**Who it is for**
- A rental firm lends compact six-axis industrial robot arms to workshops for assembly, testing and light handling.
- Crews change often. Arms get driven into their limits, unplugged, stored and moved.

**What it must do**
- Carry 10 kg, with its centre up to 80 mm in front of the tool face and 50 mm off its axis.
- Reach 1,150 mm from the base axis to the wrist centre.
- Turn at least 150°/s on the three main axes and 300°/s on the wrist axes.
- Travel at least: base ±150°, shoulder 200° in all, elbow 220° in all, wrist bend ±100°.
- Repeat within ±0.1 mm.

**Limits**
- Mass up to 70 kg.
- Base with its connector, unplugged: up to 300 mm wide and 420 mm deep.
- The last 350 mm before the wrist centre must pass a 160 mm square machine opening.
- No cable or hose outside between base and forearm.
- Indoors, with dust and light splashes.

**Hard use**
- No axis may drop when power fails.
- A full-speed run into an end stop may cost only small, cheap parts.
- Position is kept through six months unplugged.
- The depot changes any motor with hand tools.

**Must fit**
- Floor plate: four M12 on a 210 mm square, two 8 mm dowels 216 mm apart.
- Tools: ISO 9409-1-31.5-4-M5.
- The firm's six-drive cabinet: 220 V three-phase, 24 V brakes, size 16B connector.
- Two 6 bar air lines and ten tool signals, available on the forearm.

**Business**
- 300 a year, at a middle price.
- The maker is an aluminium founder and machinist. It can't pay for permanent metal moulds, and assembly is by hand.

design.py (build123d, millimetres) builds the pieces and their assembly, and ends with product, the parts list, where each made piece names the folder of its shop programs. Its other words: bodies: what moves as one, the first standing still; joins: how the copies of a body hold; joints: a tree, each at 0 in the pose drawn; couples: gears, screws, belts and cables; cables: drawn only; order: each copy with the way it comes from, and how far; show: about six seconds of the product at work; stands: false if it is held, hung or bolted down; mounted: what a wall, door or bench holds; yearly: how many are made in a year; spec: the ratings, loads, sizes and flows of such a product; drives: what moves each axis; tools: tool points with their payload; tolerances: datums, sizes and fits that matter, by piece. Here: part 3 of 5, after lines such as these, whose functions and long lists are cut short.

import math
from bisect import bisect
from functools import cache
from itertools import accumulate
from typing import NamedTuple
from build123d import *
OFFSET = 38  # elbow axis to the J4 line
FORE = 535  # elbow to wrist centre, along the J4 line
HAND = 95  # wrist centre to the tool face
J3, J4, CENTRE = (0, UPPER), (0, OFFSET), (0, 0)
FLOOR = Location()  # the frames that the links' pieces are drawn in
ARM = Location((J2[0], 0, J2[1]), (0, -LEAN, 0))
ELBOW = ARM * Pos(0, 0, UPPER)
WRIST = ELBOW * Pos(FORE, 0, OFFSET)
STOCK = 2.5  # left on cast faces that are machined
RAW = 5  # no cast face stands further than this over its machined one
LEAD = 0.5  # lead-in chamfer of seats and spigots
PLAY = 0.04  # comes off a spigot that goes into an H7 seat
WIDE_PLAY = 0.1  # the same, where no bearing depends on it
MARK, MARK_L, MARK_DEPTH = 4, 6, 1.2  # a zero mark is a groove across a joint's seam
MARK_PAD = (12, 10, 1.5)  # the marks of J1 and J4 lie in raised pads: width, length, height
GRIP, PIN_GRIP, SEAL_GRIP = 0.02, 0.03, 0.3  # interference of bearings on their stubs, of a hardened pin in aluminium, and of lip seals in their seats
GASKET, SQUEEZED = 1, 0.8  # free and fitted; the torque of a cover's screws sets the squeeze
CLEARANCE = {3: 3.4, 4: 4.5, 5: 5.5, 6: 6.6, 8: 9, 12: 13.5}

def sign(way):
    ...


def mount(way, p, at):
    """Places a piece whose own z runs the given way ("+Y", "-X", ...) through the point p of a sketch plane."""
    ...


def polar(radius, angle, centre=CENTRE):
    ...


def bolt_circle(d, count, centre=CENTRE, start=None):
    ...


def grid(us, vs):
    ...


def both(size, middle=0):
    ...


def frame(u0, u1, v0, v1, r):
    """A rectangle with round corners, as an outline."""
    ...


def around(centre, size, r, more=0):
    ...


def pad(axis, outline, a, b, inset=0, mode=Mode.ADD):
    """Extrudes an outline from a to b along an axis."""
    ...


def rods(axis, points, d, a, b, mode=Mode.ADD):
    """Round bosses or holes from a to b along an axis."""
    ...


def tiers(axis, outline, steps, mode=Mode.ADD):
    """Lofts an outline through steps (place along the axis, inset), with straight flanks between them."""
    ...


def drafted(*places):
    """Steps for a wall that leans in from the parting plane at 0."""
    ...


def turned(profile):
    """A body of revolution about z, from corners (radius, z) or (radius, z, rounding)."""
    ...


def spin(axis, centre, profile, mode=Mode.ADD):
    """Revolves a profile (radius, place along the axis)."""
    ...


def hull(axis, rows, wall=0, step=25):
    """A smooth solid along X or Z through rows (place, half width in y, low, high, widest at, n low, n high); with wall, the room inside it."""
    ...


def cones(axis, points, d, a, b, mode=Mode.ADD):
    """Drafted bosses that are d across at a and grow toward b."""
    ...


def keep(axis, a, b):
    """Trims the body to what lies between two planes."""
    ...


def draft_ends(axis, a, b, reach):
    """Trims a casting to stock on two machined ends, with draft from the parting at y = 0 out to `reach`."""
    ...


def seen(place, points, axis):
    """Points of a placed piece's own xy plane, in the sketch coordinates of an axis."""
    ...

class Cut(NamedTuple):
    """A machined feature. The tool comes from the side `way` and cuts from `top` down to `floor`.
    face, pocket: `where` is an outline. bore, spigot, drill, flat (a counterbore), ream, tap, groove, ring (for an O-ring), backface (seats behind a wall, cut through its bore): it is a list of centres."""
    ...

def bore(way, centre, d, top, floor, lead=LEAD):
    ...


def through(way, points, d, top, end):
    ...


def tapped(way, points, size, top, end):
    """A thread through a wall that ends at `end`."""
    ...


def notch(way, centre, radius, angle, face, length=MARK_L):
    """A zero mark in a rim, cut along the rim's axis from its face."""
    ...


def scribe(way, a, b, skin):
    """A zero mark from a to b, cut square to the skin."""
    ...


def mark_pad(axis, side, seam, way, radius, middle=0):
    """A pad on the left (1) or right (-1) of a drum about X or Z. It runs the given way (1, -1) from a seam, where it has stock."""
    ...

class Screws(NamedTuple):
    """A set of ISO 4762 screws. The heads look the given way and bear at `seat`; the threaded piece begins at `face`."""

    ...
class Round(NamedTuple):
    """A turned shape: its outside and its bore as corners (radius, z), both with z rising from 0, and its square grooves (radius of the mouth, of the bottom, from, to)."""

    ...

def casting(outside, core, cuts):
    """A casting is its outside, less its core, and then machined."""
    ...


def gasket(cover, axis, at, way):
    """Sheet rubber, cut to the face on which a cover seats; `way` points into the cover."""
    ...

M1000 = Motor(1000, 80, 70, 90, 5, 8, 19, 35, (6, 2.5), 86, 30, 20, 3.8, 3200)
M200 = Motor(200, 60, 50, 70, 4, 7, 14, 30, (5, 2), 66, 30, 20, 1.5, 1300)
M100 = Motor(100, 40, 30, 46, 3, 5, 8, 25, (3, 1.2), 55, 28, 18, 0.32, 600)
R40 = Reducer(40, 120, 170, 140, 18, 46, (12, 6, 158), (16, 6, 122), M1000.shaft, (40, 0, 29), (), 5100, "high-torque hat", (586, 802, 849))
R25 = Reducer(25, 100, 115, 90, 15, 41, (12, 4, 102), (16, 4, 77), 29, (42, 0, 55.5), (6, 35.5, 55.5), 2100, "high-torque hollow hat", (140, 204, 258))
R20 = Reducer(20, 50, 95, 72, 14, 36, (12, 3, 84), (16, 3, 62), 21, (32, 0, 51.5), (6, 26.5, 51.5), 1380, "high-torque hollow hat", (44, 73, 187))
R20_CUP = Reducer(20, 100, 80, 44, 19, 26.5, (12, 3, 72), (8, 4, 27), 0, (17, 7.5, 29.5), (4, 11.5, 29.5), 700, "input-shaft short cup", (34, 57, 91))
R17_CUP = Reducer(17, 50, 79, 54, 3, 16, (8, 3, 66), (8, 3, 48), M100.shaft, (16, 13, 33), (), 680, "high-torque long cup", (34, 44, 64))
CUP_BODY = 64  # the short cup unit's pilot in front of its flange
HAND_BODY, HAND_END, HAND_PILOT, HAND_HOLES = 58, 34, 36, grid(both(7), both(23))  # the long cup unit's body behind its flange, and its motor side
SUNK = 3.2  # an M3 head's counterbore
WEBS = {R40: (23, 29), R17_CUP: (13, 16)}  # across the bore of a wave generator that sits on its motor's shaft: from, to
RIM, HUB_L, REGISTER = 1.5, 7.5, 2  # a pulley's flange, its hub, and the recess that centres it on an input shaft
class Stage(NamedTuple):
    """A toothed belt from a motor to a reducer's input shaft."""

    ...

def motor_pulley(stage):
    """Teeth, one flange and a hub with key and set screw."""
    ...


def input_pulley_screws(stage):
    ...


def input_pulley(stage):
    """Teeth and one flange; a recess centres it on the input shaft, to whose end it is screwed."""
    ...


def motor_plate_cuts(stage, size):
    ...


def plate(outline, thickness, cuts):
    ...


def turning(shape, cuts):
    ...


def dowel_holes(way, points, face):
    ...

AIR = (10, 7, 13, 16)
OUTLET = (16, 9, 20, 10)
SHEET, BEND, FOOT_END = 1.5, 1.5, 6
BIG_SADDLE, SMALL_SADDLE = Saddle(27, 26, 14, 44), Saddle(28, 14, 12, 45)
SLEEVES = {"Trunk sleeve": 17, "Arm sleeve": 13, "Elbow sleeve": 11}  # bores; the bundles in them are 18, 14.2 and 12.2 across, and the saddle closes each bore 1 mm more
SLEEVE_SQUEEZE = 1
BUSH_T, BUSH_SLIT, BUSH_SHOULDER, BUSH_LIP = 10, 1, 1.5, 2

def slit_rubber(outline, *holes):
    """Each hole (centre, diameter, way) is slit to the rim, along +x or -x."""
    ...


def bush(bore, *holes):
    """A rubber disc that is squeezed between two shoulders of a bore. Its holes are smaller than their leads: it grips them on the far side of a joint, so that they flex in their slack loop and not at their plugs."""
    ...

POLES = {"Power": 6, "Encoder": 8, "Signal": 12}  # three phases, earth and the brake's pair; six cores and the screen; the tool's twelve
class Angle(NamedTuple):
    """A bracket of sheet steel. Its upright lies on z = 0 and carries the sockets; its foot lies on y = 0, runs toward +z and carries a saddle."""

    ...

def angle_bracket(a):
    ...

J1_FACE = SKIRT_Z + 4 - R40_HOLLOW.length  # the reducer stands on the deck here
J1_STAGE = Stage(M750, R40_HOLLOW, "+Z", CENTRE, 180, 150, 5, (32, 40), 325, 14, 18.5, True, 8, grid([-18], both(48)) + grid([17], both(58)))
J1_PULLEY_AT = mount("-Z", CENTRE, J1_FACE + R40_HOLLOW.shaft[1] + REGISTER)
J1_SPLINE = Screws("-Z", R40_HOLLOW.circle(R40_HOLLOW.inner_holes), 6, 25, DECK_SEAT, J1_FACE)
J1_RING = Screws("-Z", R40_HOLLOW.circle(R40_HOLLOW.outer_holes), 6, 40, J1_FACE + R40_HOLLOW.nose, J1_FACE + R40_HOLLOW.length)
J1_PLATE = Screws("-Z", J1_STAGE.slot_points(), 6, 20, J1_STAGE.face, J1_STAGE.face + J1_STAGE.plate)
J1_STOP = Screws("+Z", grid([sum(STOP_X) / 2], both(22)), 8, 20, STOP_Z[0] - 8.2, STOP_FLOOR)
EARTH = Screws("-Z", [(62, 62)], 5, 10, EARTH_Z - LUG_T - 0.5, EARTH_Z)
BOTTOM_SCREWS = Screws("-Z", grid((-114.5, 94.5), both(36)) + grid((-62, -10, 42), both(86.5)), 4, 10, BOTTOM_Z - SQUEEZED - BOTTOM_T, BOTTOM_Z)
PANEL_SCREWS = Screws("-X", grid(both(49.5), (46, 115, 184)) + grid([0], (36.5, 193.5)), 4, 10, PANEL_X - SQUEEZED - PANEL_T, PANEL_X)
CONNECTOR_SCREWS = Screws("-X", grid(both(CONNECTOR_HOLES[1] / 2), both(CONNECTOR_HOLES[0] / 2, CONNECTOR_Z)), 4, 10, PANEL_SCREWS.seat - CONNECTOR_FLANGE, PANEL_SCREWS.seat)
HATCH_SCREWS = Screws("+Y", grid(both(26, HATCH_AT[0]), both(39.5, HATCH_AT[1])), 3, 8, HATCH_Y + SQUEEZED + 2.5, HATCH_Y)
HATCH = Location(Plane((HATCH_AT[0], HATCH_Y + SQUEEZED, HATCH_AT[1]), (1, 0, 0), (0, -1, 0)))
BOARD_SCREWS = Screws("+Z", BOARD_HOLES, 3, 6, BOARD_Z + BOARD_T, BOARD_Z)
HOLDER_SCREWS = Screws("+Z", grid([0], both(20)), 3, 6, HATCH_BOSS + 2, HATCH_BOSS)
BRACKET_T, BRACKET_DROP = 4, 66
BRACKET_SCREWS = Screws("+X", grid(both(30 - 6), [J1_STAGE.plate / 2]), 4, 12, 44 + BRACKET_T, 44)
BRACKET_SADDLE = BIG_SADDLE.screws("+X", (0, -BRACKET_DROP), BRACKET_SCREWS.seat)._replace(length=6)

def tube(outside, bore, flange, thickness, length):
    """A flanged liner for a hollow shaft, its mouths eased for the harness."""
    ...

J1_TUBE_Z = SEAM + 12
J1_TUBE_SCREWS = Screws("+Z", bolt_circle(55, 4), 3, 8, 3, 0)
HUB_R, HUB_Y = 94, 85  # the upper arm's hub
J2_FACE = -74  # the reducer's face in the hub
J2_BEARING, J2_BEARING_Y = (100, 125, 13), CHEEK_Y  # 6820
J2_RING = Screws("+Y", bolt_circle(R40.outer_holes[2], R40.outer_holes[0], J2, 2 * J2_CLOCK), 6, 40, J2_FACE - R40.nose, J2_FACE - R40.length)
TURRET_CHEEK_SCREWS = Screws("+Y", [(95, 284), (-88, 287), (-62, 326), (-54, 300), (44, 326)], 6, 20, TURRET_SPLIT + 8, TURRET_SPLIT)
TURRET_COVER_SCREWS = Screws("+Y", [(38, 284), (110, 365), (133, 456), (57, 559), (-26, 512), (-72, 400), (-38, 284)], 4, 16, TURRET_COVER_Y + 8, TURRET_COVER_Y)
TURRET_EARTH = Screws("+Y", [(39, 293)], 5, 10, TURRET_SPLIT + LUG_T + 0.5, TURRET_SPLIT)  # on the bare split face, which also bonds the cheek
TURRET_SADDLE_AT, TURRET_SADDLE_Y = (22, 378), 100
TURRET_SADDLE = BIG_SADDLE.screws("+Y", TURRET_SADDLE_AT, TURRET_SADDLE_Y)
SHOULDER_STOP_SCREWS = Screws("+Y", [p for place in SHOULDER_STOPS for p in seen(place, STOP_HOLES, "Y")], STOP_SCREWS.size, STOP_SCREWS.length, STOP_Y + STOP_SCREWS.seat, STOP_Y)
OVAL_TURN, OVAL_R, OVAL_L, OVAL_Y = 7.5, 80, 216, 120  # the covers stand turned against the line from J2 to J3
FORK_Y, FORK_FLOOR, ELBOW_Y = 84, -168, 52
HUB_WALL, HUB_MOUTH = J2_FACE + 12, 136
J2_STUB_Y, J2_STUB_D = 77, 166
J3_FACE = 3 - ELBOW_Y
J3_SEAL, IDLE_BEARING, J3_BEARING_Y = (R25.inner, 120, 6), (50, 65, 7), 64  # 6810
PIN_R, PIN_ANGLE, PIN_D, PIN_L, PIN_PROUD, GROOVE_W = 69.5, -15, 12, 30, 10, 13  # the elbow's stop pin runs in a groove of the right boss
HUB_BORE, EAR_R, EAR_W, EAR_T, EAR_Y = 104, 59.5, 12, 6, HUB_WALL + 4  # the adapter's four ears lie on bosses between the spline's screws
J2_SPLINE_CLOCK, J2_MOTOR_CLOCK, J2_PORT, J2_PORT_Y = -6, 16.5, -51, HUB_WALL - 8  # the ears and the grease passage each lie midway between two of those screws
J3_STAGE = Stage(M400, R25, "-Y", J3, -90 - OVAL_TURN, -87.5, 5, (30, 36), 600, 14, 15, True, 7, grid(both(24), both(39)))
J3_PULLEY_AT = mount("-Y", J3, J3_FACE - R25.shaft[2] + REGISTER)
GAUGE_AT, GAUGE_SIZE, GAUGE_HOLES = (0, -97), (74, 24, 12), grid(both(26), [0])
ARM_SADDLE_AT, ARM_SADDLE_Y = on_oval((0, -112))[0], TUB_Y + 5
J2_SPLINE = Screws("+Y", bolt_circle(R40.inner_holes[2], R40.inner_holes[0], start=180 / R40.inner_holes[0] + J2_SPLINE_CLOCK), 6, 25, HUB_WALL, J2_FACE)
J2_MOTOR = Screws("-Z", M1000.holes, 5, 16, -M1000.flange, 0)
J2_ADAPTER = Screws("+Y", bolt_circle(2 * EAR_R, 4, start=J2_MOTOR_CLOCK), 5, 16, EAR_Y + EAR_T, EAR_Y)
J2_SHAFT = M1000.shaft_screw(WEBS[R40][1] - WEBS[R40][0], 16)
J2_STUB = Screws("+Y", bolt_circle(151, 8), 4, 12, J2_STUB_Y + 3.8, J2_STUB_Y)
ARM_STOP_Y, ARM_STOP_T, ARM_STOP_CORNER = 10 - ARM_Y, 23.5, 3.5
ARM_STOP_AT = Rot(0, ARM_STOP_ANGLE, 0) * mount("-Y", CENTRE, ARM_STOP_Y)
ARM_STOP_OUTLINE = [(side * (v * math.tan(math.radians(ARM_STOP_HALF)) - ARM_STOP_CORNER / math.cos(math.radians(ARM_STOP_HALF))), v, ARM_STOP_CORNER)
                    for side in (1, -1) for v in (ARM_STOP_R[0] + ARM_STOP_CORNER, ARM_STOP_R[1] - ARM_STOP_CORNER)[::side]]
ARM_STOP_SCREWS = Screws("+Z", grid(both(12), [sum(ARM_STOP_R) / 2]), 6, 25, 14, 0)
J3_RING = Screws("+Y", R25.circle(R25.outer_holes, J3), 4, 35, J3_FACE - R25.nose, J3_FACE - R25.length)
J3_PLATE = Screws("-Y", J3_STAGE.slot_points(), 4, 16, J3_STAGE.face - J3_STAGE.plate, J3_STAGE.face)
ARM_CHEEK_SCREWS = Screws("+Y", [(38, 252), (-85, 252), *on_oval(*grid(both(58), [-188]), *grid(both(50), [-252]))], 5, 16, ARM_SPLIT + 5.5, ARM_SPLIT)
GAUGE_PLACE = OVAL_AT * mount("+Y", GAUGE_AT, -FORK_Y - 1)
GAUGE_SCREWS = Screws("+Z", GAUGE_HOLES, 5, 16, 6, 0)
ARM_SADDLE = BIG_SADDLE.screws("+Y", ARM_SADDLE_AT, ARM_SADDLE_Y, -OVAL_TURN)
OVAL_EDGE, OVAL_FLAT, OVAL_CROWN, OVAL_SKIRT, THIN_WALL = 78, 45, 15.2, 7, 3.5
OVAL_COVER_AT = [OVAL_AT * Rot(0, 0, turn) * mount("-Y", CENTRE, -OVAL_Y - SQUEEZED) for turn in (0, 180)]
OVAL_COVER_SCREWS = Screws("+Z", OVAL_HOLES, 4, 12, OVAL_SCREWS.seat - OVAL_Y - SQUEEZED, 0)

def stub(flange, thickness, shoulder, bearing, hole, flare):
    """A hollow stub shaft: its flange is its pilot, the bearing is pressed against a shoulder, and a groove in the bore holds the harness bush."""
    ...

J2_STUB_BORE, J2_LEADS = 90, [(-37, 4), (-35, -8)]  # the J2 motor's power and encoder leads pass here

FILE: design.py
J2_STUB_SHAPE = stub(J2_STUB_D, HUB_Y - J2_STUB_Y, J2_BEARING_Y - J2_STUB_Y, J2_BEARING, J2_STUB_BORE, (11, 7))
J2_STUB_SCREWS = J2_STUB._replace(way="+Z", seat=J2_STUB.seat - J2_STUB_Y, face=0)
J2_STUB_CUTS = [J2_STUB_SCREWS.sunk(HUB_Y - J2_STUB_Y), J2_STUB_SCREWS.clear()]


def make_j2_stub():
    return turning(J2_STUB_SHAPE, J2_STUB_CUTS)


def make_j2_bush():
    """It grips the J2 motor's leads."""
    return bush(J2_STUB_BORE, ((6, 10), 60, 1), *((p, d, -1) for p, d in zip(J2_LEADS, (5, 3))))


# The J2 adapter is drawn with z = 0 on top of its ears, which stand beside the flats of the motor's flange
J2_ADAPTER_FACE, J2_ADAPTER_END, J2_ADAPTER_RIM = J2_ADAPTER.seat - HUB_WALL, J2_ADAPTER.seat - J2_FACE - 0.3, EAR_R + 7.5
J2_SPIGOT_RING, J2_FACE_RING = (100, 2), (74, 1.5)  # O-rings: on the adapter's spigot, squeezed 20%, and under the motor's flange, 23%
J2_SPIGOT_GROOVE, FACE_GROOVE = (1.6, 2.7, J2_ADAPTER_FACE + 2.85), (1.15, 2)  # depth, width, middle


def face_groove(ring, face):
    """For the O-ring under a motor's flange."""
    return Cut("ring", "-Z", [CENTRE], face, face + FACE_GROOVE[0], FACE_GROOVE[1], outer=sum(ring) - 0.3)


J2_ADAPTER_SHAPE = Round(
    [(J2_ADAPTER_RIM, 0), (J2_ADAPTER_RIM, EAR_T), (HUB_BORE / 2 - PLAY / 2, EAR_T), (HUB_BORE / 2 - PLAY / 2, J2_ADAPTER_END - 1), (HUB_BORE / 2 - 1, J2_ADAPTER_END), (R40.gear - 0.8, J2_ADAPTER_END),
     (R40.gear - 0.8, J2_ADAPTER_END + 1.3), (R40.gear - 1.3, J2_ADAPTER_END + 1.8)],
    [(M1000.frame / 2 + 1, 0), (M1000.frame / 2 + 1, J2_ADAPTER_FACE), (M1000.pilot / 2 + LEAD, J2_ADAPTER_FACE), (M1000.pilot / 2, J2_ADAPTER_FACE + LEAD), (M1000.pilot / 2, J2_ADAPTER_END + 1.8)],
    [(HUB_BORE / 2, HUB_BORE / 2 - J2_SPIGOT_GROOVE[0], *both(J2_SPIGOT_GROOVE[1] / 2, J2_SPIGOT_GROOVE[2]))])
J2_ADAPTER_CUTS = [
    *(Cut("pocket", "-Z", frame(*sorted((u * EAR_W / 2, u * 80)), *sorted((v * EAR_W / 2, v * 80)), 10.5), 0, J2_ADAPTER_FACE) for u, v in grid((-1, 1), (-1, 1))),
    face_groove(J2_FACE_RING, J2_ADAPTER_FACE),
    through("-Z", bolt_circle(2 * EAR_R, 4, start=0), CLEARANCE[J2_ADAPTER.size], 0, EAR_T),
    J2_MOTOR._replace(seat=J2_ADAPTER_FACE + J2_MOTOR.seat, face=J2_ADAPTER_FACE).blind(),
]
J2_PORT_AT, J2_PORT_SIZE = Rot(0, 0, J2_PORT - J2_MOTOR_CLOCK) * mount("+X", (0, J2_ADAPTER.seat - J2_PORT_Y), HUB_BORE / 2), (5, 22)  # it leads the hub's grease passage on to the cam: diameter, depth


def make_j2_motor_adapter():
    with BuildPart() as adapter:
        add(turning(J2_ADAPTER_SHAPE, J2_ADAPTER_CUTS))
        with Locations(J2_PORT_AT):
            Cylinder(J2_PORT_SIZE[0] / 2, 2 * J2_PORT_SIZE[1], mode=Mode.SUBTRACT)
    return adapter.part


ARM_STOP_CUTS = [ARM_STOP_SCREWS.sunk(ARM_STOP_T), ARM_STOP_SCREWS.clear()]


def make_arm_stop():
    return plate(ARM_STOP_OUTLINE, ARM_STOP_T, ARM_STOP_CUTS)


GAUGE_OUTLINE = around(CENTRE, GAUGE_SIZE, 4)  # J3 is set roughly to zero by a gauge between this bar and the elbow housing; the fine zero is measured at the tool
GAUGE_CUTS = [GAUGE_SCREWS.sunk(GAUGE_SIZE[2]), GAUGE_SCREWS.clear()]


def make_gauge_bar():
    return plate(GAUGE_OUTLINE, GAUGE_SIZE[2], GAUGE_CUTS)


J3_PLATE_OUTLINE, J3_PLATE_CUTS = frame(-36, 36, -46, 46, 9), motor_plate_cuts(J3_STAGE, J3_PLATE.size)


def make_j3_motor_plate():
    return plate(J3_PLATE_OUTLINE, J3_STAGE.plate, J3_PLATE_CUTS)


def make_j3_motor_pulley():
    return motor_pulley(J3_STAGE)


def make_j3_input_pulley():
    return input_pulley(J3_STAGE)


# ---------------------------------------------------------------- elbow housing and J4
ELBOW_WALL, NOSE_X, NECK_R, ELBOW_BACK, ELBOW_SPLIT, ELBOW_PAD = 4.5, 149.5, 56, -99, -68, 63
ELBOW_ROWS = [(ELBOW_BACK, 35, -58, 86, OFFSET, 3.2, 2.7), (-91, 45, -73, 96, OFFSET, 3.4, 2.6), (ELBOW_SPLIT, 50, -81, 100, OFFSET, 3.5, 2.45), (0, 51, -82, 99, OFFSET, 3.5, 2.3), (65, 51, -82, 97, OFFSET, 3.5, 2.2),
              (108, 53.5, -82, 95.5, OFFSET, 3.3, 2.1), (122, 54.5, -75, 95, OFFSET, 2.8, 2.05), (133, 55.3, -48, 94.5, OFFSET, 2.35, 2),
              (144, NECK_R, OFFSET - NECK_R - 2, OFFSET + NECK_R, OFFSET, 2, 2), (NOSE_X + 6, NECK_R, OFFSET - NECK_R, OFFSET + NECK_R, OFFSET, 2, 2)]
COLLAR = (0.8, 9)  # at each end of the neck: height, width
NECK_MARK = NECK_R + COLLAR[0] + MARK_PAD[2]
J4_FACE = NOSE_X + 4.5
J4_FLOOR = J4_FACE - R20.length - 10
J4_SEAL = (R20.inner, 100, 6)
J4_STAGE = Stage(M200, R20, "+X", J4, -90, 82, 3, (36, 48), 276, 10, 12.5, False, 7, [])
J4_STAGE = J4_STAGE._replace(slots=grid([J4_STAGE.span - 21], both(31)) + grid([J4_STAGE.span + 25], both(23)))
J4_PULLEY_AT = mount("-X", J4, J4_FACE - R20.shaft[2] + REGISTER)
J3_STUB_Y, J3_STUB_D, J3_STUB_BORE, ELBOW_MOUTH = ELBOW_Y - 2.5, 110, 40, 86
STOP_PIN, PIN_FLOOR = polar(PIN_R, PIN_ANGLE), PIN_L - PIN_PROUD - ELBOW_Y

J3_SPLINE = Screws("+Y", R25.circle(R25.inner_holes), 4, 16, J3_FACE + 8, J3_FACE)
J3_STUB = Screws("+Y", bolt_circle(98, 6), 4, 14, J3_STUB_Y + 6, J3_STUB_Y)
J4_RING = Screws("+X", R20.circle(R20.outer_holes, J4), 3, 30, J4_FACE - R20.nose, J4_FACE - R20.length)

J4_PLATE = Screws("-X", J4_STAGE.slot_points(), 4, 16, J4_STAGE.face, J4_STAGE.face + J4_STAGE.plate)
J4_POST, J4_RIB = 13, (30.5, 6, 22, 5.5)  # the motor plate lies, with thermal paste, on two cast posts and two ribs (y, from, to, radius), which lead its heat to the walls
J4_SEATS = grid(both(30), (J4_RIB[1], sum(J4_RIB[1:3]) / 2, J4_RIB[2])) + J4_PLATE.points[2:]

# The forearm's harness is plugged and clamped on a bracket under the elbow cover
ELBOW_PANEL_X, ELBOW_PANEL_Z, ELBOW_PANEL_HOLES, ELBOW_UNIONS = -40, 37, grid(both(17), [44]), grid(both(26), [17])
ELBOW_PANEL = Angle(34, [(31, 36, 3), (*ELBOW_PANEL_HOLES[1], 4.5)], 21, BIG_SADDLE, 13, [*(("Power", p) for p in grid(both(9), [17])), *(("Encoder", p) for p in grid(both(22.5), [32])), ("Signal", (0, 32))],
                    [(CLEARANCE[4], ELBOW_PANEL_HOLES), (AIR[0] + 0.3, ELBOW_UNIONS)])
ELBOW_PANEL_AT = Location(Plane((ELBOW_PANEL_X, 0, ELBOW_PANEL_Z), (0, -1, 0), (-1, 0, 0)))
ELBOW_PANEL_SCREWS = Screws("-X", seen(ELBOW_PANEL_AT, ELBOW_PANEL_HOLES, "X"), 4, 10, ELBOW_PANEL_X - SHEET, ELBOW_PANEL_X)
ELBOW_SADDLE = BIG_SADDLE.screws("-Y", (0, ELBOW_PANEL.saddle_z), 0)
ELBOW_COVER_FACE = ELBOW_SPLIT - SQUEEZED
ELBOW_COVER_SCREWS = Screws("-X", [*grid(both(42), (-26, 48)), (0, 92)], 4, 12, ELBOW_SPLIT - 5, ELBOW_SPLIT)


@cache
def elbow_skin(wall=0):
    return hull("X", ELBOW_ROWS, wall, 11)


@cache
def elbow_outside():
    with BuildPart() as elbow:
        add(elbow_skin())
        draft_ends("X", ELBOW_SPLIT, NOSE_X, NECK_R)
        tiers("Y", [(0, 0, ELBOW_PAD + 1)], drafted(0, ELBOW_Y + STOCK))
        tiers("Y", [(0, 0, ELBOW_PAD + 1), (*STOP_PIN, 10)], drafted(-ELBOW_Y - STOCK, 0))
        for side in (-1, 1):
            mark_pad("X", side, NOSE_X, -1, NECK_R + COLLAR[0], OFFSET)
    return elbow.part


@cache
def elbow_core():
    with BuildPart() as core:
        add(elbow_skin(ELBOW_WALL))
        keep("X", ELBOW_SPLIT - RAW, 127)
        rods("X", [J4], R20.outer + 14, J4_FLOOR, 140, Mode.SUBTRACT)
        pad("Y", [(*CENTRE, R25.inner / 2 + 6), (*STOP_PIN, PIN_D)], -60, J3_SPLINE.seat + STOCK, mode=Mode.SUBTRACT)
        rods("Y", [STOP_PIN], 2 * PIN_D + 4, -60, PIN_FLOOR, Mode.SUBTRACT)
        cones("X", J4_PLATE.points[2:], J4_POST, J4_PLATE.face - STOCK, J4_FLOOR + 1, Mode.SUBTRACT)
        for side in (-1, 1):
            y, low, high, r = J4_RIB
            pad("X", [(side * y, low, r), (side * y, high, r)], J4_PLATE.face - STOCK, J4_FLOOR + 1, mode=Mode.SUBTRACT)
            pad("X", frame(*sorted((side * y, side * 60)), *both(5, (low + high) / 2), 0), J4_PLATE.face + 3, J4_FLOOR + 1, mode=Mode.SUBTRACT)
        for y, z in ELBOW_PANEL_SCREWS.points:
            pad("X", [(y, z, 5.5), (1.2 * y, z + 14, 5.5)], ELBOW_PANEL_X - STOCK, ELBOW_PANEL_X + 14, mode=Mode.SUBTRACT)
        y, z = ELBOW_PANEL_SCREWS.points[0]
        pad("X", frame(*both(y), z + 4, z + 30, 0), ELBOW_PANEL_X + 1, ELBOW_PANEL_X + 14, mode=Mode.SUBTRACT)  # a web joins those two bosses under the crown, so that they freeze as one
        rods("Y", [CENTRE], J3_STUB_D + 2, J3_STUB_Y - 8, 60, Mode.SUBTRACT)
        rods("X", ELBOW_COVER_SCREWS.points, 12, ELBOW_SPLIT - RAW - 1, ELBOW_SPLIT + 14, Mode.SUBTRACT)
        rods("X", [J4], 44, 100, 125)
        rods("Y", [CENTRE], 48, -ELBOW_Y - 5, -30)
    return core.part


ELBOW_THREADS = [J4_RING.through(J4_FLOOR), J4_PLATE.blind()]  # too deep for the mill
ELBOW_CUTS = [
    Cut("face", "+Y", [(0, 0, OVAL_R - 2)], ELBOW_Y + STOCK + 1, ELBOW_Y),
    bore("+Y", CENTRE, J3_STUB_D, ELBOW_Y, J3_STUB_Y),
    bore("+Y", CENTRE, ELBOW_MOUTH, J3_STUB_Y, J3_STUB_Y - 9, 0),
    bore("+Y", CENTRE, ELBOW_MOUTH - 1, J3_SPLINE.seat + STOCK + 0.5, J3_SPLINE.seat, 0),
    J3_STUB.through(J3_STUB_Y - 13),
    Cut("face", "-Y", [(0, 0, OVAL_R)], -ELBOW_Y - STOCK - 1, -ELBOW_Y),
    bore("-Y", CENTRE, R25.inner, -ELBOW_Y, J3_FACE),
    J3_SPLINE.clear(from_behind=True),
    Cut("ream", "-Y", [STOP_PIN], -ELBOW_Y, PIN_FLOOR + 1.5, PIN_D - PIN_GRIP),
    *(scribe(way, (NOSE_X - MARK_PAD[1], OFFSET), (NOSE_X + RAW, OFFSET), sign(way) * NECK_MARK) for way in ("-Y", "+Y")),
    Cut("face", "+X", [(*J4, NECK_R + 4)], NOSE_X + RAW, NOSE_X),
    bore("+X", J4, J4_SEAL[1], NOSE_X, NOSE_X - J4_SEAL[2]),
    bore("+X", J4, R20.outer, NOSE_X - J4_SEAL[2], J4_RING.face),
    Cut("face", "-X", frame(-56, 56, -86, 105, 0), ELBOW_SPLIT - RAW, ELBOW_SPLIT),
    Cut("flat", "-X", J4_SEATS, J4_PLATE.face - STOCK - 1, J4_PLATE.face, 16),
    Cut("flat", "-X", ELBOW_PANEL_SCREWS.points, ELBOW_PANEL_X - STOCK - 1, ELBOW_PANEL_X, 16),
    ELBOW_PANEL_SCREWS.blind(),
    ELBOW_COVER_SCREWS.blind(),
]


def make_elbow_housing():
    return casting(elbow_outside(), elbow_core(), [*ELBOW_CUTS, *ELBOW_THREADS])


@cache
def elbow_cover_outside():
    with BuildPart() as cover:
        add(elbow_skin())
        keep("X", ELBOW_BACK - 1, ELBOW_COVER_FACE + STOCK)
    return cover.part


@cache
def elbow_cover_core():
    with BuildPart() as room:
        add(elbow_skin(ELBOW_WALL))
        keep("X", ELBOW_BACK + ELBOW_WALL, ELBOW_SPLIT + RAW)
        cones("X", ELBOW_COVER_SCREWS.points, 13, ELBOW_SPLIT + RAW + 1, ELBOW_BACK, Mode.SUBTRACT)
    return room.part


ELBOW_COVER_CUTS = [
    Cut("face", "+X", frame(-56, 56, -86, 105, 0), ELBOW_COVER_FACE + RAW, ELBOW_COVER_FACE),
    *(Cut("pocket", "-X", [(y, z, 4.5), (y + math.copysign(10, y), z, 4.5) if y else (y, z + 10, 4.5)], ELBOW_BACK - 1, ELBOW_COVER_SCREWS.seat) for y, z in ELBOW_COVER_SCREWS.points),
    ELBOW_COVER_SCREWS.clear(from_behind=True),
]


@cache
def make_elbow_cover():
    return casting(elbow_cover_outside(), elbow_cover_core(), ELBOW_COVER_CUTS)


def make_elbow_gasket():
    return gasket(make_elbow_cover(), "X", ELBOW_COVER_FACE, "-")


J3_STUB_SHAPE = stub(J3_STUB_D, J3_STUB.seat - J3_STUB_Y, J3_BEARING_Y - J3_STUB_Y, IDLE_BEARING, J3_STUB_BORE, (4, 4))
J3_STUB_CUTS = [J3_STUB._replace(way="+Z", seat=J3_STUB.seat - J3_STUB_Y, face=0).clear()]


def make_j3_stub():
    return turning(J3_STUB_SHAPE, J3_STUB_CUTS)


def make_j3_bush():
    return bush(J3_STUB_BORE, (CENTRE, SLEEVES["Arm sleeve"], 1))


def make_elbow_plug_bracket():
    return angle_bracket(ELBOW_PANEL)


J4_PLATE_SIDE = [(-24, -24, 6), (30, -39, -8), (J4_STAGE.span - 30, -29.5, 6), (J4_STAGE.span - 15, -29.5, 6), (J4_STAGE.span + 25, -23, 6.5)]  # narrow beside the stop pin's boss, wide over the ribs
J4_PLATE_OUTLINE = J4_PLATE_SIDE + [(u, -v, r) for u, v, r in J4_PLATE_SIDE[::-1]]
J4_PLATE_CUTS = [
    *motor_plate_cuts(J4_STAGE, J4_PLATE.size),
    bore("-Z", (J4_STAGE.span, 0), 55, 0, J4_STAGE.plate + 0.5, 0),  # the input pulley goes through it, into the slack belt
    through("-Z", grid([37], both(19)), 12, 0, J4_STAGE.plate),  # each run of the belt is seen and gauged through one of these
]


def make_j4_motor_plate():
    return plate(J4_PLATE_OUTLINE, J4_STAGE.plate, J4_PLATE_CUTS)


def make_j4_motor_pulley():
    return motor_pulley(J4_STAGE)


def make_j4_input_pulley():
    return input_pulley(J4_STAGE)


# ---------------------------------------------------------------- neck, forearm and J5; drawn about the wrist centre
NECK_X = (NOSE_X + 1 - FORE, -286)
NECK_PILOT, NECK_JOINT, NECK_BORE = 104, NECK_X[1] - 3, 72
FOREARM_ROWS = [(NECK_JOINT - 6, NECK_R, -NECK_R, NECK_R, 0, 2, 2), (NECK_X[1], NECK_R, -NECK_R, NECK_R, 0, 2, 2), (-262, 60.5, -56, 56, 0, 2.3, 2.3), (-220, 68, -56.5, 56.5, 0, 2.85, 2.85),
                (-170, 72, -57.5, 57.5, 0, 3.3, 3.3), (-100, 72.5, -57.5, 57.5, 0, 3.3, 3.3), (-30, 72.5, -56.5, 56.5, 0, 3.3, 3.3), (0, 72.5, -56.5, 56.5, 0, 3.3, 3.3)]
FOREARM_WALL, FOREARM_Y, FOREARM_CROWN, JAW_Y, JAW_R, SLOT_X = 4, 48, 70.5, 41, 52, -97
FOREARM_MOUTH, BACKFACE = 70, (40, 6, 28)  # the rear wall's bore; a disc cutter's diameter and width, and how far it moves out to the neck screws' seats
HARNESS_BUSH = FOREARM_MOUTH + 1
KEY_HOLE, SLOT_WALL = 11, 5  # four plugged holes in the slot's end lead a straight driver to those screws; in service a key reaches them under the left cover
TOP_PAD, TOP_Z, OUTLET_X, AIR_X = (-236, -140, 20), 62, -213, (-180, -157)
J5_FACE = R20_CUP.nose - FOREARM_Y
J5_STAGE = Stage(M100, R20_CUP, "-Y", CENTRE, 180, -40, 3, (32, 30), 393, 7.5, 16.5, True, 5, grid(both(13), both(28.5)))
J5_PULLEY_AT = mount("-Y", CENTRE, J5_FACE - R20_CUP.shaft[2] + REGISTER)

# The J6 leads are plugged and clamped on a bracket under the left cover
WRIST_PANEL_X, WRIST_LEADS = -88, (4, 3)  # the holes that grip the power and the encoder lead
WRIST_PANEL = Angle(28.5, [(25.5, 7, 3), (17, 14.5, 3)], 29, SMALL_SADDLE, 22, list(zip(("Power", "Encoder"), grid(both(9), [10.5]))))
WRIST_PANEL_AT = Location(Plane((WRIST_PANEL_X, FOREARM_Y, 0), (0, 0, -1), (1, 0, 0)))

J4_SPLINE = Screws("+X", R20.circle(R20.inner_holes), 3, 16, J4_FACE - FORE + 8, J4_FACE - FORE)
J4_TUBE = tube(20, 17, 42, 3, 80)
J4_TUBE_SCREWS = Screws("+X", bolt_circle(33, 4), 3, 10, J4_SPLINE.seat + 3, J4_SPLINE.seat)
NECK_FLANGE = 13
J4_RELIEF_D, J4_RELIEF_X = R20.shaft[0] + 8, J4_SPLINE.face + 1  # the reducer's input shaft ends flush with its output face, and turns clear of the neck in this recess
NECK_SCREWS = Screws("+X", grid(both(26), both(33)), 6, 25, NECK_JOINT + 11, NECK_JOINT)  # the joint's faces are coated with flange sealant
NECK_DOWEL = [(0, 44)]
J5_RING = Screws("-Y", R20_CUP.circle(R20_CUP.outer_holes), 3, 10, J5_FACE - R20_CUP.length + SUNK, -FOREARM_Y)
J5_PLATE = Screws("-Y", J5_STAGE.slot_points(), 3, 10, J5_STAGE.face - J5_STAGE.plate, J5_STAGE.face)
FOREARM_COVER_SCREWS = Screws("+Y", [(46, 0), *(p for x, z in ((0, 46), (-76, 46), (-122, 31), (-151, 46), (-262, 27)) for p in grid([x], both(z)))], 3, 10, FOREARM_Y + 5, FOREARM_Y)
JAW_HOLES, ROOM_HOLES = (FOREARM_COVER_SCREWS._replace(points=[p for p in FOREARM_COVER_SCREWS.points if (p[0] < SLOT_X) == behind]) for behind in (False, True))
WRIST_SADDLE = SMALL_SADDLE.screws("+Y", (WRIST_PANEL_X + WRIST_PANEL.saddle_z, 0), FOREARM_Y, 90)._replace(length=10, seat=FOREARM_Y + 2 * SHEET)


@cache
def neck_outside():
    with BuildPart() as neck:
        (a, b), r, width = NECK_X, NECK_R + COLLAR[0], COLLAR[1]
        spin("X", CENTRE, [(0, a - RAW), (r, a - RAW), (r, a + width), (NECK_R, a + width + 1), (NECK_R, b - width - 1), (r, b - width), (r, b + RAW), (0, b + RAW)])
        draft_ends("X", a, b, NECK_R)
        for side, seam, way in ((-1, a, 1), (1, a, 1), (-1, b, -1)):
            mark_pad("X", side, seam, way, r)
    return neck.part


@cache
def neck_core():
    rear, front = J4_SPLINE.seat + STOCK, NECK_JOINT - NECK_FLANGE
    with BuildPart() as core:
        spin("X", CENTRE, [(0, rear), (NECK_R - 4.5, rear, 3), (NECK_R - 4.5, front, 3), (0, front)])
    return core.part


NECK_CUTS = [
    Cut("face", "+X", [(0, 0, NECK_R + 4)], NECK_X[1] + RAW, NECK_X[1] - 0.3),
    bore("+X", CENTRE, NECK_PILOT, NECK_X[1] - 0.3, NECK_JOINT),
    bore("+X", CENTRE, NECK_BORE, NECK_JOINT, NECK_JOINT - NECK_FLANGE - 1, 0),
    bore("+X", CENTRE, NECK_BORE - 1, J4_SPLINE.seat + STOCK + 0.5, J4_SPLINE.seat, 0),
    NECK_SCREWS.through(NECK_JOINT - NECK_FLANGE),
    dowel_holes("+X", NECK_DOWEL, NECK_JOINT),
    Cut("face", "-X", [(0, 0, NECK_R + 4)], NECK_X[0] - RAW, NECK_X[0]),
    bore("-X", CENTRE, R20.inner, NECK_X[0], J4_SPLINE.face),
    bore("-X", CENTRE, J4_RELIEF_D, J4_SPLINE.face, J4_RELIEF_X, 0),
    through("-X", [CENTRE], 20.2, J4_RELIEF_X, J4_SPLINE.seat),
    J4_SPLINE.clear(from_behind=True),
    J4_TUBE_SCREWS.through(J4_RELIEF_X, from_behind=True),
    *(scribe(way, (NECK_X[0] - RAW, 0), (NECK_X[0] + MARK_PAD[1], 0), sign(way) * NECK_MARK) for way in ("-Y", "+Y")),
    scribe("-Y", (NECK_X[1] - MARK_PAD[1], 0), (NECK_X[1] + RAW, 0), -NECK_MARK),
]


def make_forearm_neck():
    return casting(neck_outside(), neck_core(), NECK_CUTS)


J4_TUBE_CUT = through("-Z", J4_TUBE_SCREWS.points, CLEARANCE[3], 0, 3)


def make_j4_cable_tube():
    return turning(J4_TUBE, [J4_TUBE_CUT])


@cache
def forearm_skin(wall=0):
    """One body for the forearm and both of its covers; its end is turned about J5."""
    with BuildPart() as skin:
        limb = hull("X", FOREARM_ROWS, wall, 15)
        add([limb, Solid.revolve(limb.faces().sort_by(Axis.X)[-1].split(Plane.XY, Keep.TOP), 180, Axis.Y)])
        keep("Y", *both(FOREARM_CROWN - wall))
    return skin.part


@cache
def forearm_outside():
    with BuildPart() as forearm:
        add(forearm_skin())
        keep("Y", *both(FOREARM_Y + STOCK))
        draft_ends("X", NECK_JOINT, 100, FOREARM_Y)
        tiers("Y", frame(*TOP_PAD[:2], 45, TOP_Z + STOCK, 6), drafted(-TOP_PAD[2], 0, TOP_PAD[2]))
    return forearm.part


@cache
def forearm_core():
    """The slot for the wrist, and the room behind it."""
    motor = -J5_STAGE.span
    with BuildPart() as core:
        add(forearm_skin(FOREARM_WALL))
        pad("Z", frame(NECK_SCREWS.seat + STOCK, SLOT_X - SLOT_WALL, *both(JAW_Y), 4), -70, 70, mode=Mode.INTERSECT)
        pad("Y", frame(motor - 24, motor + 28, -60, 60, 0), -50, J5_STAGE.face + 5.5, mode=Mode.SUBTRACT)
        for side in (-1, 1):
            cones("Y", ROOM_HOLES.points, 9, side * (JAW_Y - 2.5), side * FOREARM_Y, Mode.SUBTRACT)
        pad("Y", frame(motor - 30, motor + 22.5, -22, 22, 3), -FOREARM_Y - 5, -30)
        pad("Y", frame(-240, SLOT_X - 9, -24, 24, 10), 30, FOREARM_Y + 5)
        rods("X", [CENTRE], FOREARM_MOUTH, NECK_JOINT - 5, NECK_SCREWS.seat + RAW)
        pad("Z", frame(SLOT_X, 70, *both(JAW_Y), 3), -65, 65)
    return core.part


FOREARM_FACE = frame(NECK_JOINT - 8, 62, -60, 60, 0)
KEY_HOLES = through("+X", NECK_SCREWS.points, KEY_HOLE, SLOT_X, SLOT_X - SLOT_WALL)
FOREARM_CUTS = [
    Cut("face", "-Y", FOREARM_FACE, -FOREARM_Y - STOCK - 1, -FOREARM_Y),
    bore("-Y", CENTRE, CUP_BODY, -FOREARM_Y, 0.5 - JAW_Y),
    Cut("pocket", "-Y", frame(-J5_STAGE.span - 26, 24 - J5_STAGE.span, -37, 37, 5.5), -FOREARM_Y, J5_STAGE.face),
    J5_RING.through(-JAW_Y),
    J5_PLATE.through(J5_STAGE.face + 5.5),
    JAW_HOLES.mirrored().through(-JAW_Y),
    ROOM_HOLES.mirrored().blind(),
    notch("-Y", CENTRE, JAW_R, 0, -FOREARM_Y, FOREARM_Y - JAW_Y + 0.5),
    Cut("face", "+Y", FOREARM_FACE, FOREARM_Y + STOCK + 1, FOREARM_Y),
    bore("+Y", CENTRE, IDLE_BEARING[1], FOREARM_Y, JAW_Y - 0.5),
    JAW_HOLES.through(JAW_Y),
    ROOM_HOLES.blind(),
    WRIST_SADDLE.through(JAW_Y),
    Cut("face", "-X", [(0, 0, NECK_R + 2)], NECK_JOINT - RAW, NECK_JOINT),
    Cut("spigot", "-X", [CENTRE], NECK_JOINT, NECK_X[1], NECK_PILOT - WIDE_PLAY, LEAD, 2 * NECK_R + 6),
    bore("-X", CENTRE, HARNESS_BUSH + 2 * BUSH_SHOULDER, NECK_JOINT, NECK_JOINT + BUSH_T),
    Cut("backface", "-X", [polar(BACKFACE[2], math.degrees(math.atan2(z, y))) for y, z in NECK_SCREWS.points], NECK_SCREWS.seat, NECK_SCREWS.seat + BACKFACE[1], BACKFACE[0]),
    NECK_SCREWS.clear(from_behind=True),
    dowel_holes("-X", NECK_DOWEL, NECK_JOINT),
    Cut("face", "+Z", frame(TOP_PAD[0] - 1, TOP_PAD[1] + 1, *both(TOP_PAD[2] + 1), 0), TOP_Z + STOCK + 1, TOP_Z),
    tapped("+Z", [(OUTLET_X, 0)], OUTLET[0], TOP_Z, 51),
    tapped("+Z", grid(AIR_X, [0]), AIR[0], TOP_Z, 52),
]


def make_forearm():
    return casting(forearm_outside(), forearm_core(), [*FOREARM_CUTS, KEY_HOLES])


FOREARM_COVER_FACE = FOREARM_Y + SQUEEZED
FOREARM_COVER_CUTS = [Cut("face", "-Y", FOREARM_FACE, FOREARM_COVER_FACE - STOCK - 1, FOREARM_COVER_FACE), FOREARM_COVER_SCREWS.sunk(FOREARM_CROWN + 1), FOREARM_COVER_SCREWS.clear(from_behind=True)]


@cache
def forearm_cover_outside():
    low = FOREARM_COVER_FACE - STOCK
    with BuildPart() as cover:
        add(forearm_skin())
        pad("Z", [(NECK_X[1], low, 0), (70, low, 0), (70, 80, 0), (NECK_X[1] + 1, 80, 0)], -70, 70, mode=Mode.INTERSECT)
    return cover.part


@cache
def forearm_cover_core():
    low = FOREARM_COVER_FACE - RAW
    with BuildPart() as room:
        add(forearm_skin(THIN_WALL))
        pad("Z", [(-256, low, 0), (70, low, 0), (70, 80, 0), (-254, 80, 0)], -70, 70, mode=Mode.INTERSECT)
        cones("Y", FOREARM_COVER_SCREWS.points, 10, low - 1, 72, Mode.SUBTRACT)
        for side in (-1, 1):
            tiers("Y", [(-122, side * 31, 2.5), (-122, side * 55, 2.5)], [(low - 1, 0), (72, -0.8)], Mode.SUBTRACT)
    return room.part


@cache
def make_forearm_cover():
    return casting(forearm_cover_outside(), forearm_cover_core(), FOREARM_COVER_CUTS)


@cache
def make_forearm_gasket():
    return gasket(make_forearm_cover(), "Y", FOREARM_COVER_FACE, "+")


@cache
def make_blanking_plug():
    """A rubber plug that snaps into the slot's end wall; z = 0 is that wall's outer face."""
    r = KEY_HOLE / 2
    return turned([(0, -SLOT_WALL - 4), (r - 1, -SLOT_WALL - 4), (r + 0.8, -SLOT_WALL - 1), (r, -SLOT_WALL), (r, 0), (r + 2, 0), (r + 1.5, 1.2), (0, 1.5)])


def make_harness_bush():
    """In the forearm's rear wall, where the neck shuts it in."""
    return bush(HARNESS_BUSH, (CENTRE, SLEEVES["Elbow sleeve"], 1))


def make_wrist_plug_bracket():
    return angle_bracket(WRIST_PANEL)


def make_wrist_sleeve():
    """In the bracket's frame."""
    outline = around((0, SHEET + SMALL_SADDLE.height / 2), (SMALL_SADDLE.span, SMALL_SADDLE.height), 2, SLEEVE_SQUEEZE / 2)
    return slit_rubber(outline, *((p, d, way) for (_, p), d, way in zip(WRIST_PANEL.sockets, WRIST_LEADS, (-1, 1))))


J5_PLATE_OUTLINE, J5_PLATE_CUTS = frame(-22, 22, -35, 35, 6), motor_plate_cuts(J5_STAGE, J5_PLATE.size)


def make_j5_motor_plate():
    return plate(J5_PLATE_OUTLINE, J5_STAGE.plate, J5_PLATE_CUTS)


def make_j5_motor_pulley():
    return motor_pulley(J5_STAGE)


def make_j5_input_pulley():
    return input_pulley(J5_STAGE)


# ---------------------------------------------------------------- wrist and J6
WRIST_R, WRIST_TAIL, WRIST_FLANGE, WRIST_FACE, WRIST_Y, WRIST_WALL = 35, -76, (R17_CUP.outer / 2, 49), 62, 39, 4.5
J5_STUB_Y, J5_STUB_D, J5_STUB_BORE, RETAINER_T, WRIST_MOUTH, WRIST_FLOOR = WRIST_Y - 2, 54, 28, 5.5, 36, -21.5
RETAINER_Y = JAW_Y + IDLE_BEARING[2]
J6_FACE = WRIST_FACE + R17_CUP.length
ADAPTER_T = 7
J6_MOTOR_X = J6_FACE - HAND_END - ADAPTER_T
TOOL_DISC, TOOL_SPIGOT, TOOL_RECESS, TOOL_CIRCLE = (64, 8), 40, (20, 6), 31.5  # ISO 9409-1-31.5-4-M5

J5_OUTPUT = Screws("+Y", R20_CUP.circle(R20_CUP.inner_holes), 4, 12, J5_FACE + 4, J5_FACE)
J5_STUB = Screws("+Y", bolt_circle(43, 4), 3, 20, RETAINER_Y + RETAINER_T - SUNK, J5_STUB_Y)
J6_RING = Screws("+X", R17_CUP.circle(R17_CUP.outer_holes), 3, 16, J6_FACE - R17_CUP.nose - SUNK, WRIST_FACE)
J6_ADAPTER = Screws("-X", HAND_HOLES, 3, 12, J6_MOTOR_X, J6_MOTOR_X + ADAPTER_T)
J6_MOTOR = Screws("-X", M100.holes, 3, 10, J6_MOTOR_X - M100.flange, J6_MOTOR_X)
J6_SHAFT = M100.shaft_screw(WEBS[R17_CUP][1] - WEBS[R17_CUP][0], 10)


@cache
def wrist_outside():
    r, x = WRIST_FLANGE
    with BuildPart() as wrist:
        spin("X", CENTRE, [(0, WRIST_TAIL - 2), (WRIST_R, WRIST_TAIL, 16), (WRIST_R, x - 2), (r, x), (r, WRIST_FACE + RAW), (0, WRIST_FACE + RAW)])
        draft_ends("X", 2 * WRIST_TAIL, WRIST_FACE, r)
        tiers("Y", [(0, 0, WRIST_Y + 0.2)], drafted(-WRIST_Y - STOCK, 0, WRIST_Y + STOCK))
    return wrist.part


@cache
def wrist_core():
    r = WRIST_R - WRIST_WALL
    with BuildPart() as core:
        spin("X", CENTRE, [(0, WRIST_TAIL + 3), (r, WRIST_TAIL + WRIST_WALL, 11), (r, J6_MOTOR_X - 2), (HAND_BODY / 2 - STOCK, J6_MOTOR_X + 3), (HAND_BODY / 2 - STOCK, WRIST_FACE + 5), (0, WRIST_FACE + 5)])
        rods("Y", [CENTRE], 2 * WRIST_Y - 10, WRIST_FLOOR, J5_STUB_Y - 6)
        rods("Y", [CENTRE], 2 * WRIST_Y - 2, -WRIST_Y, WRIST_FLOOR, Mode.SUBTRACT)
    return core.part


WRIST_CUTS = [
    Cut("face", "+X", [(0, 0, WRIST_FLANGE[0] + 2)], WRIST_FACE + RAW, WRIST_FACE),
    bore("+X", CENTRE, HAND_BODY, WRIST_FACE, J6_MOTOR_X - 0.5),
    J6_RING.blind(),
    Cut("face", "+Y", [(0, 0, WRIST_Y + 1)], WRIST_Y + STOCK + 1, WRIST_Y),
    bore("+Y", CENTRE, J5_STUB_D, WRIST_Y, J5_STUB_Y),
    bore("+Y", CENTRE, WRIST_MOUTH, J5_STUB_Y, J5_STUB_Y - 7, 0),
    J5_OUTPUT.sunk(WRIST_FLOOR + 0.5),
    J5_STUB.through(J5_STUB_Y - 6),
    Cut("face", "-Y", [(0, 0, WRIST_Y + 1)], -WRIST_Y - STOCK - 1, -WRIST_Y),
    bore("-Y", CENTRE, CUP_BODY + 2, -WRIST_Y, J5_FACE - 1.2, 0),
    bore("-Y", CENTRE, R20_CUP.inner, J5_FACE - 1.2, J5_FACE, 0.3),
    J5_OUTPUT.clear(from_behind=True),
    scribe("-Y", (WRIST_FLANGE[1] - MARK, 0), (WRIST_FACE + RAW, 0), -WRIST_FLANGE[0]),  # the jaw's mark (J5) and the tool flange's (J6) are set to this one
]


def make_wrist_body():
    return casting(wrist_outside(), wrist_core(), WRIST_CUTS)


J5_BUSH_SEAT, J5_STUB_L, J6_LEADS = J5_STUB_BORE / 2 + BUSH_SHOULDER, RETAINER_Y - J5_STUB_Y, grid([0], both(4))  # the bush lies between a lip and the retainer
J5_STUB_SHAPE = Round(stub(J5_STUB_D, JAW_Y - J5_STUB_Y, JAW_Y - J5_STUB_Y, IDLE_BEARING, J5_STUB_BORE, (0, 0)).outside,
                      [(J5_STUB_BORE / 2 + 0.3, 0), (J5_STUB_BORE / 2, 0.3), (J5_STUB_BORE / 2, J5_STUB_L - BUSH_T), (J5_BUSH_SEAT, J5_STUB_L - BUSH_T), (J5_BUSH_SEAT, J5_STUB_L - LEAD), (J5_BUSH_SEAT + LEAD, J5_STUB_L)])
J5_STUB_CUTS = [J5_STUB._replace(way="+Z", seat=RETAINER_Y - J5_STUB_Y, face=0).clear()]


def make_j5_stub():
    return turning(J5_STUB_SHAPE, J5_STUB_CUTS)


def make_j5_bush():
    """The J6 leads are plugged to their motor on the bench, and drawn out through the stub as the drive goes in."""
    return bush(J5_STUB_BORE, *((p, d, way) for p, d, way in zip(J6_LEADS, WRIST_LEADS, (-1, 1))))


RETAINER = Round([(J5_STUB_D / 2 - 0.3, 0), (J5_STUB_D / 2, 0.3), (J5_STUB_D / 2, RETAINER_T - 1), (J5_STUB_D / 2 - 1, RETAINER_T)],
                 [(J5_STUB_BORE / 2, 0), (J5_STUB_BORE / 2, RETAINER_T - 3), (J5_STUB_BORE / 2 + 3, RETAINER_T)])
RETAINER_SCREWS = J5_STUB._replace(way="+Z", seat=J5_STUB.seat - RETAINER_Y, face=0)
RETAINER_CUTS = [RETAINER_SCREWS.sunk(RETAINER_T), RETAINER_SCREWS.clear()]


def make_bearing_retainer():
    """Holds the J5 bearing's inner ring against the stub's shoulder. The J6 leads cross it, so its screws are sunk and its edges eased."""
    return turning(RETAINER, RETAINER_CUTS)


ADAPTER = Round([(HAND_BODY / 2 - 1, 0), (HAND_BODY / 2 - 0.5, LEAD), (HAND_BODY / 2 - 0.5, ADAPTER_T), (HAND_PILOT / 2 - PLAY / 2, ADAPTER_T), (HAND_PILOT / 2 - PLAY / 2, ADAPTER_T + 2), (HAND_PILOT / 2 - LEAD, ADAPTER_T + 2.5)],
                [(M100.pilot / 2 + LEAD, 0), (M100.pilot / 2, LEAD), (M100.pilot / 2, ADAPTER_T + 2.5)])
J6_FACE_RING = (34, J2_FACE_RING[1])  # the O-ring under the motor's flange, which closes the reducer's grease chamber
ADAPTER_CUTS = [face_groove(J6_FACE_RING, 0), through("-Z", J6_ADAPTER.points, CLEARANCE[3], 0, ADAPTER_T), tapped("-Z", M100.holes, 3, 0, ADAPTER_T)]


def make_j6_motor_adapter():
    return turning(ADAPTER, ADAPTER_CUTS)


TOOL_X = J6_FACE - REGISTER  # the flange's rim reaches over the reducer's output
TOOL_L = HAND - TOOL_X
TOOL_SHAPE = Round([(TOOL_DISC[0] / 2 - LEAD, 0), (TOOL_DISC[0] / 2, LEAD), (TOOL_DISC[0] / 2, TOOL_L - TOOL_DISC[1] - 1), (TOOL_DISC[0] / 2 - 1, TOOL_L - TOOL_DISC[1]),
                    (TOOL_SPIGOT / 2 - 0.01, TOOL_L - TOOL_DISC[1]), (TOOL_SPIGOT / 2 - 0.01, TOOL_L - LEAD), (TOOL_SPIGOT / 2 - LEAD, TOOL_L)],
                   [(R17_CUP.inner / 2 + 0.3, 0), (R17_CUP.inner / 2, 0.3), (R17_CUP.inner / 2, REGISTER), (0, REGISTER), (0, TOOL_L - TOOL_RECESS[1]), (TOOL_RECESS[0] / 2, TOOL_L - TOOL_RECESS[1]),
                    (TOOL_RECESS[0] / 2, TOOL_L - LEAD), (TOOL_RECESS[0] / 2 + LEAD, TOOL_L)])
TOOL_SCREWS = Screws("+Z", R17_CUP.circle(R17_CUP.inner_holes), 3, 12, TOOL_L - TOOL_DISC[1] - SUNK, REGISTER)
TOOL_CUTS = [TOOL_SCREWS.sunk(TOOL_L - TOOL_DISC[1]), TOOL_SCREWS.clear(), Cut("tap", "+Z", bolt_circle(TOOL_CIRCLE, 4), TOOL_L, TOOL_L - 9, 5), Cut("ream", "+Z", [(0, TOOL_CIRCLE / 2)], TOOL_L, TOOL_L - 7, 5),
             notch("+Z", CENTRE, TOOL_DISC[0] / 2, 180, TOOL_L - TOOL_DISC[1])]


def make_tool_flange():
    return turning(TOOL_SHAPE, TOOL_CUTS)

# ---------------------------------------------------------------- where the drives sit
J1_GEAR, J1_MOTOR_AT = mount("+Z", CENTRE, J1_FACE), J1_STAGE.at
J2_GEAR, J2_MOTOR_AT = mount("-Y", CENTRE, J2_FACE), ARM * mount("-Y", CENTRE, HUB_WALL) * Rot(0, 0, J2_MOTOR_CLOCK)
J3_GEAR, J3_MOTOR_AT = ARM * mount("-Y", J3, J3_FACE), ARM * J3_STAGE.at
J4_GEAR, J4_MOTOR_AT = ELBOW * mount("-X", J4, J4_FACE), ELBOW * J4_STAGE.at
J5_GEAR, J5_MOTOR_AT = WRIST * mount("-Y", CENTRE, J5_FACE), WRIST * J5_STAGE.at
J6_GEAR, J6_MOTOR_AT = WRIST * mount("-X", CENTRE, J6_FACE), WRIST * mount("+X", CENTRE, J6_MOTOR_X)
HALF_TURN = Rot(0, 0, 180)
J2_CASE, J3_CASE, J5_CASE = J2_MOTOR_AT * HALF_TURN, J3_MOTOR_AT * HALF_TURN, J5_MOTOR_AT * HALF_TURN  # sockets turned toward the harness
J1_TUBE_AT, J2_STUB_AT, TOOL_AT = mount("-Z", CENTRE, J1_TUBE_Z), ARM * mount("+Y", CENTRE, J2_STUB_Y), WRIST * mount("+X", CENTRE, TOOL_X)
J2_ADAPTER_AT = J2_MOTOR_AT * Pos(0, 0, -J2_ADAPTER_FACE)
J2_BUSH_AT = ARM * mount("-Y", CENTRE, J2_BEARING_Y + J2_BEARING[2] - BUSH_LIP) * Rot(0, 0, J2_MOTOR_CLOCK)
PANELS = [ELBOW * ELBOW_PANEL_AT, WRIST * WRIST_PANEL_AT]
MATES = {kind: [PANELS[0] * Pos(*p, SHEET) for name, p in ELBOW_PANEL.sockets if name == kind] + [PANELS[1] * Pos(*p) * Rot(0, 180, 0) for name, p in WRIST_PANEL.sockets if name == kind]
         for kind in POLES}  # J5 and J6 in the elbow, J6 at the wrist
UNIONS = [PANELS[0] * Pos(*p, SHEET) for p in ELBOW_UNIONS]
SADDLES_AT = [J1_MOTOR_AT * mount("+X", (0, -BRACKET_DROP), BRACKET_SADDLE.face), mount("+Y", TURRET_SADDLE_AT, TURRET_SADDLE_Y), ARM * mount("+Y", ARM_SADDLE_AT, ARM_SADDLE_Y) * Rot(0, 0, OVAL_TURN),
              PANELS[0] * mount("-Y", (0, ELBOW_PANEL.saddle_z), 0), PANELS[1] * mount("+Y", (0, WRIST_PANEL.saddle_z), SHEET)]
EARTH_LUGS = [Pos(*EARTH.points[0], EARTH.face), mount("-Y", TURRET_EARTH.points[0], TURRET_EARTH.face)]
FOREARM_SIDES = [WRIST * Rot(180, 0, 0), WRIST]

# Each set of screws, with the place of the piece in whose frame it is given.
SCREWS = {
    "Bottom plate screw": (BOTTOM_SCREWS, FLOOR),
    "Connector plate screw": (PANEL_SCREWS, FLOOR),
    "Connector screw": (CONNECTOR_SCREWS, FLOOR),
    "Earth screw": (EARTH, FLOOR),
    "Hatch screw": (HATCH_SCREWS, FLOOR),
    "Board screw": (BOARD_SCREWS, HATCH),
    "Cell holder screw": (HOLDER_SCREWS, HATCH),
    "J1 stop screw": (J1_STOP, FLOOR),
    "J1 spline screw": (J1_SPLINE, FLOOR),
    "J1 ring screw": (J1_RING, FLOOR),
    "J1 tube screw": (J1_TUBE_SCREWS, J1_TUBE_AT),
    "J1 pulley screw": (input_pulley_screws(J1_STAGE), J1_PULLEY_AT),
    "J1 motor screw": (J1_STAGE.motor_screws(), J1_MOTOR_AT),
    "J1 plate screw": (J1_PLATE, FLOOR),
    "Bracket screw with thread lock": (BRACKET_SCREWS, J1_MOTOR_AT),
    "Base saddle screw": (BRACKET_SADDLE, J1_MOTOR_AT),
    "Shoulder stop screw": (SHOULDER_STOP_SCREWS, FLOOR),
    "J2 ring screw": (J2_RING, FLOOR),
    "Turret cheek screw": (TURRET_CHEEK_SCREWS, FLOOR),
    "Turret earth screw": (TURRET_EARTH, FLOOR),
    "Turret saddle screw": (TURRET_SADDLE, FLOOR),
    "Turret cover screw": (TURRET_COVER_SCREWS, FLOOR),
    "J2 spline screw": (J2_SPLINE, ARM),
    "J2 motor screw": (J2_MOTOR, J2_MOTOR_AT),
    "J2 adapter screw": (J2_ADAPTER, ARM),
    "J2 shaft screw": (J2_SHAFT, J2_MOTOR_AT),
    "J2 stub screw": (J2_STUB, ARM),
    "Arm stop screw": (ARM_STOP_SCREWS, ARM * ARM_STOP_AT),
    "Gauge bar screw": (GAUGE_SCREWS, ARM * GAUGE_PLACE),
    "J3 ring screw": (J3_RING, ARM),
    "J3 pulley screw": (input_pulley_screws(J3_STAGE), ARM * J3_PULLEY_AT),
    "J3 motor screw": (J3_STAGE.motor_screws(), J3_MOTOR_AT),
    "J3 plate screw": (J3_PLATE, ARM),
    "Arm cheek screw": (ARM_CHEEK_SCREWS, ARM),
    "Arm saddle screw": (ARM_SADDLE, ARM),
    "Right oval cover screw": (OVAL_COVER_SCREWS, ARM * OVAL_COVER_AT[0]),
    "Left oval cover screw": (OVAL_COVER_SCREWS, ARM * OVAL_COVER_AT[1]),
    "J3 spline screw": (J3_SPLINE, ELBOW),
    "J3 stub screw": (J3_STUB, ELBOW),
    "J4 ring screw": (J4_RING, ELBOW),
    "J4 pulley screw": (input_pulley_screws(J4_STAGE), ELBOW * J4_PULLEY_AT),
    "J4 motor screw": (J4_STAGE.motor_screws(), J4_MOTOR_AT),
    "J4 plate screw": (J4_PLATE, ELBOW),
    "Elbow bracket screw": (ELBOW_PANEL_SCREWS, ELBOW),
    "Elbow saddle screw": (ELBOW_SADDLE, PANELS[0]),
    "Elbow cover screw": (ELBOW_COVER_SCREWS, ELBOW),
    "J4 spline screw": (J4_SPLINE, WRIST),
    "J4 tube screw": (J4_TUBE_SCREWS, WRIST),
    "Neck screw": (NECK_SCREWS, WRIST),
    "J5 ring screw": (J5_RING, WRIST),
    "J5 pulley screw": (input_pulley_screws(J5_STAGE), WRIST * J5_PULLEY_AT),
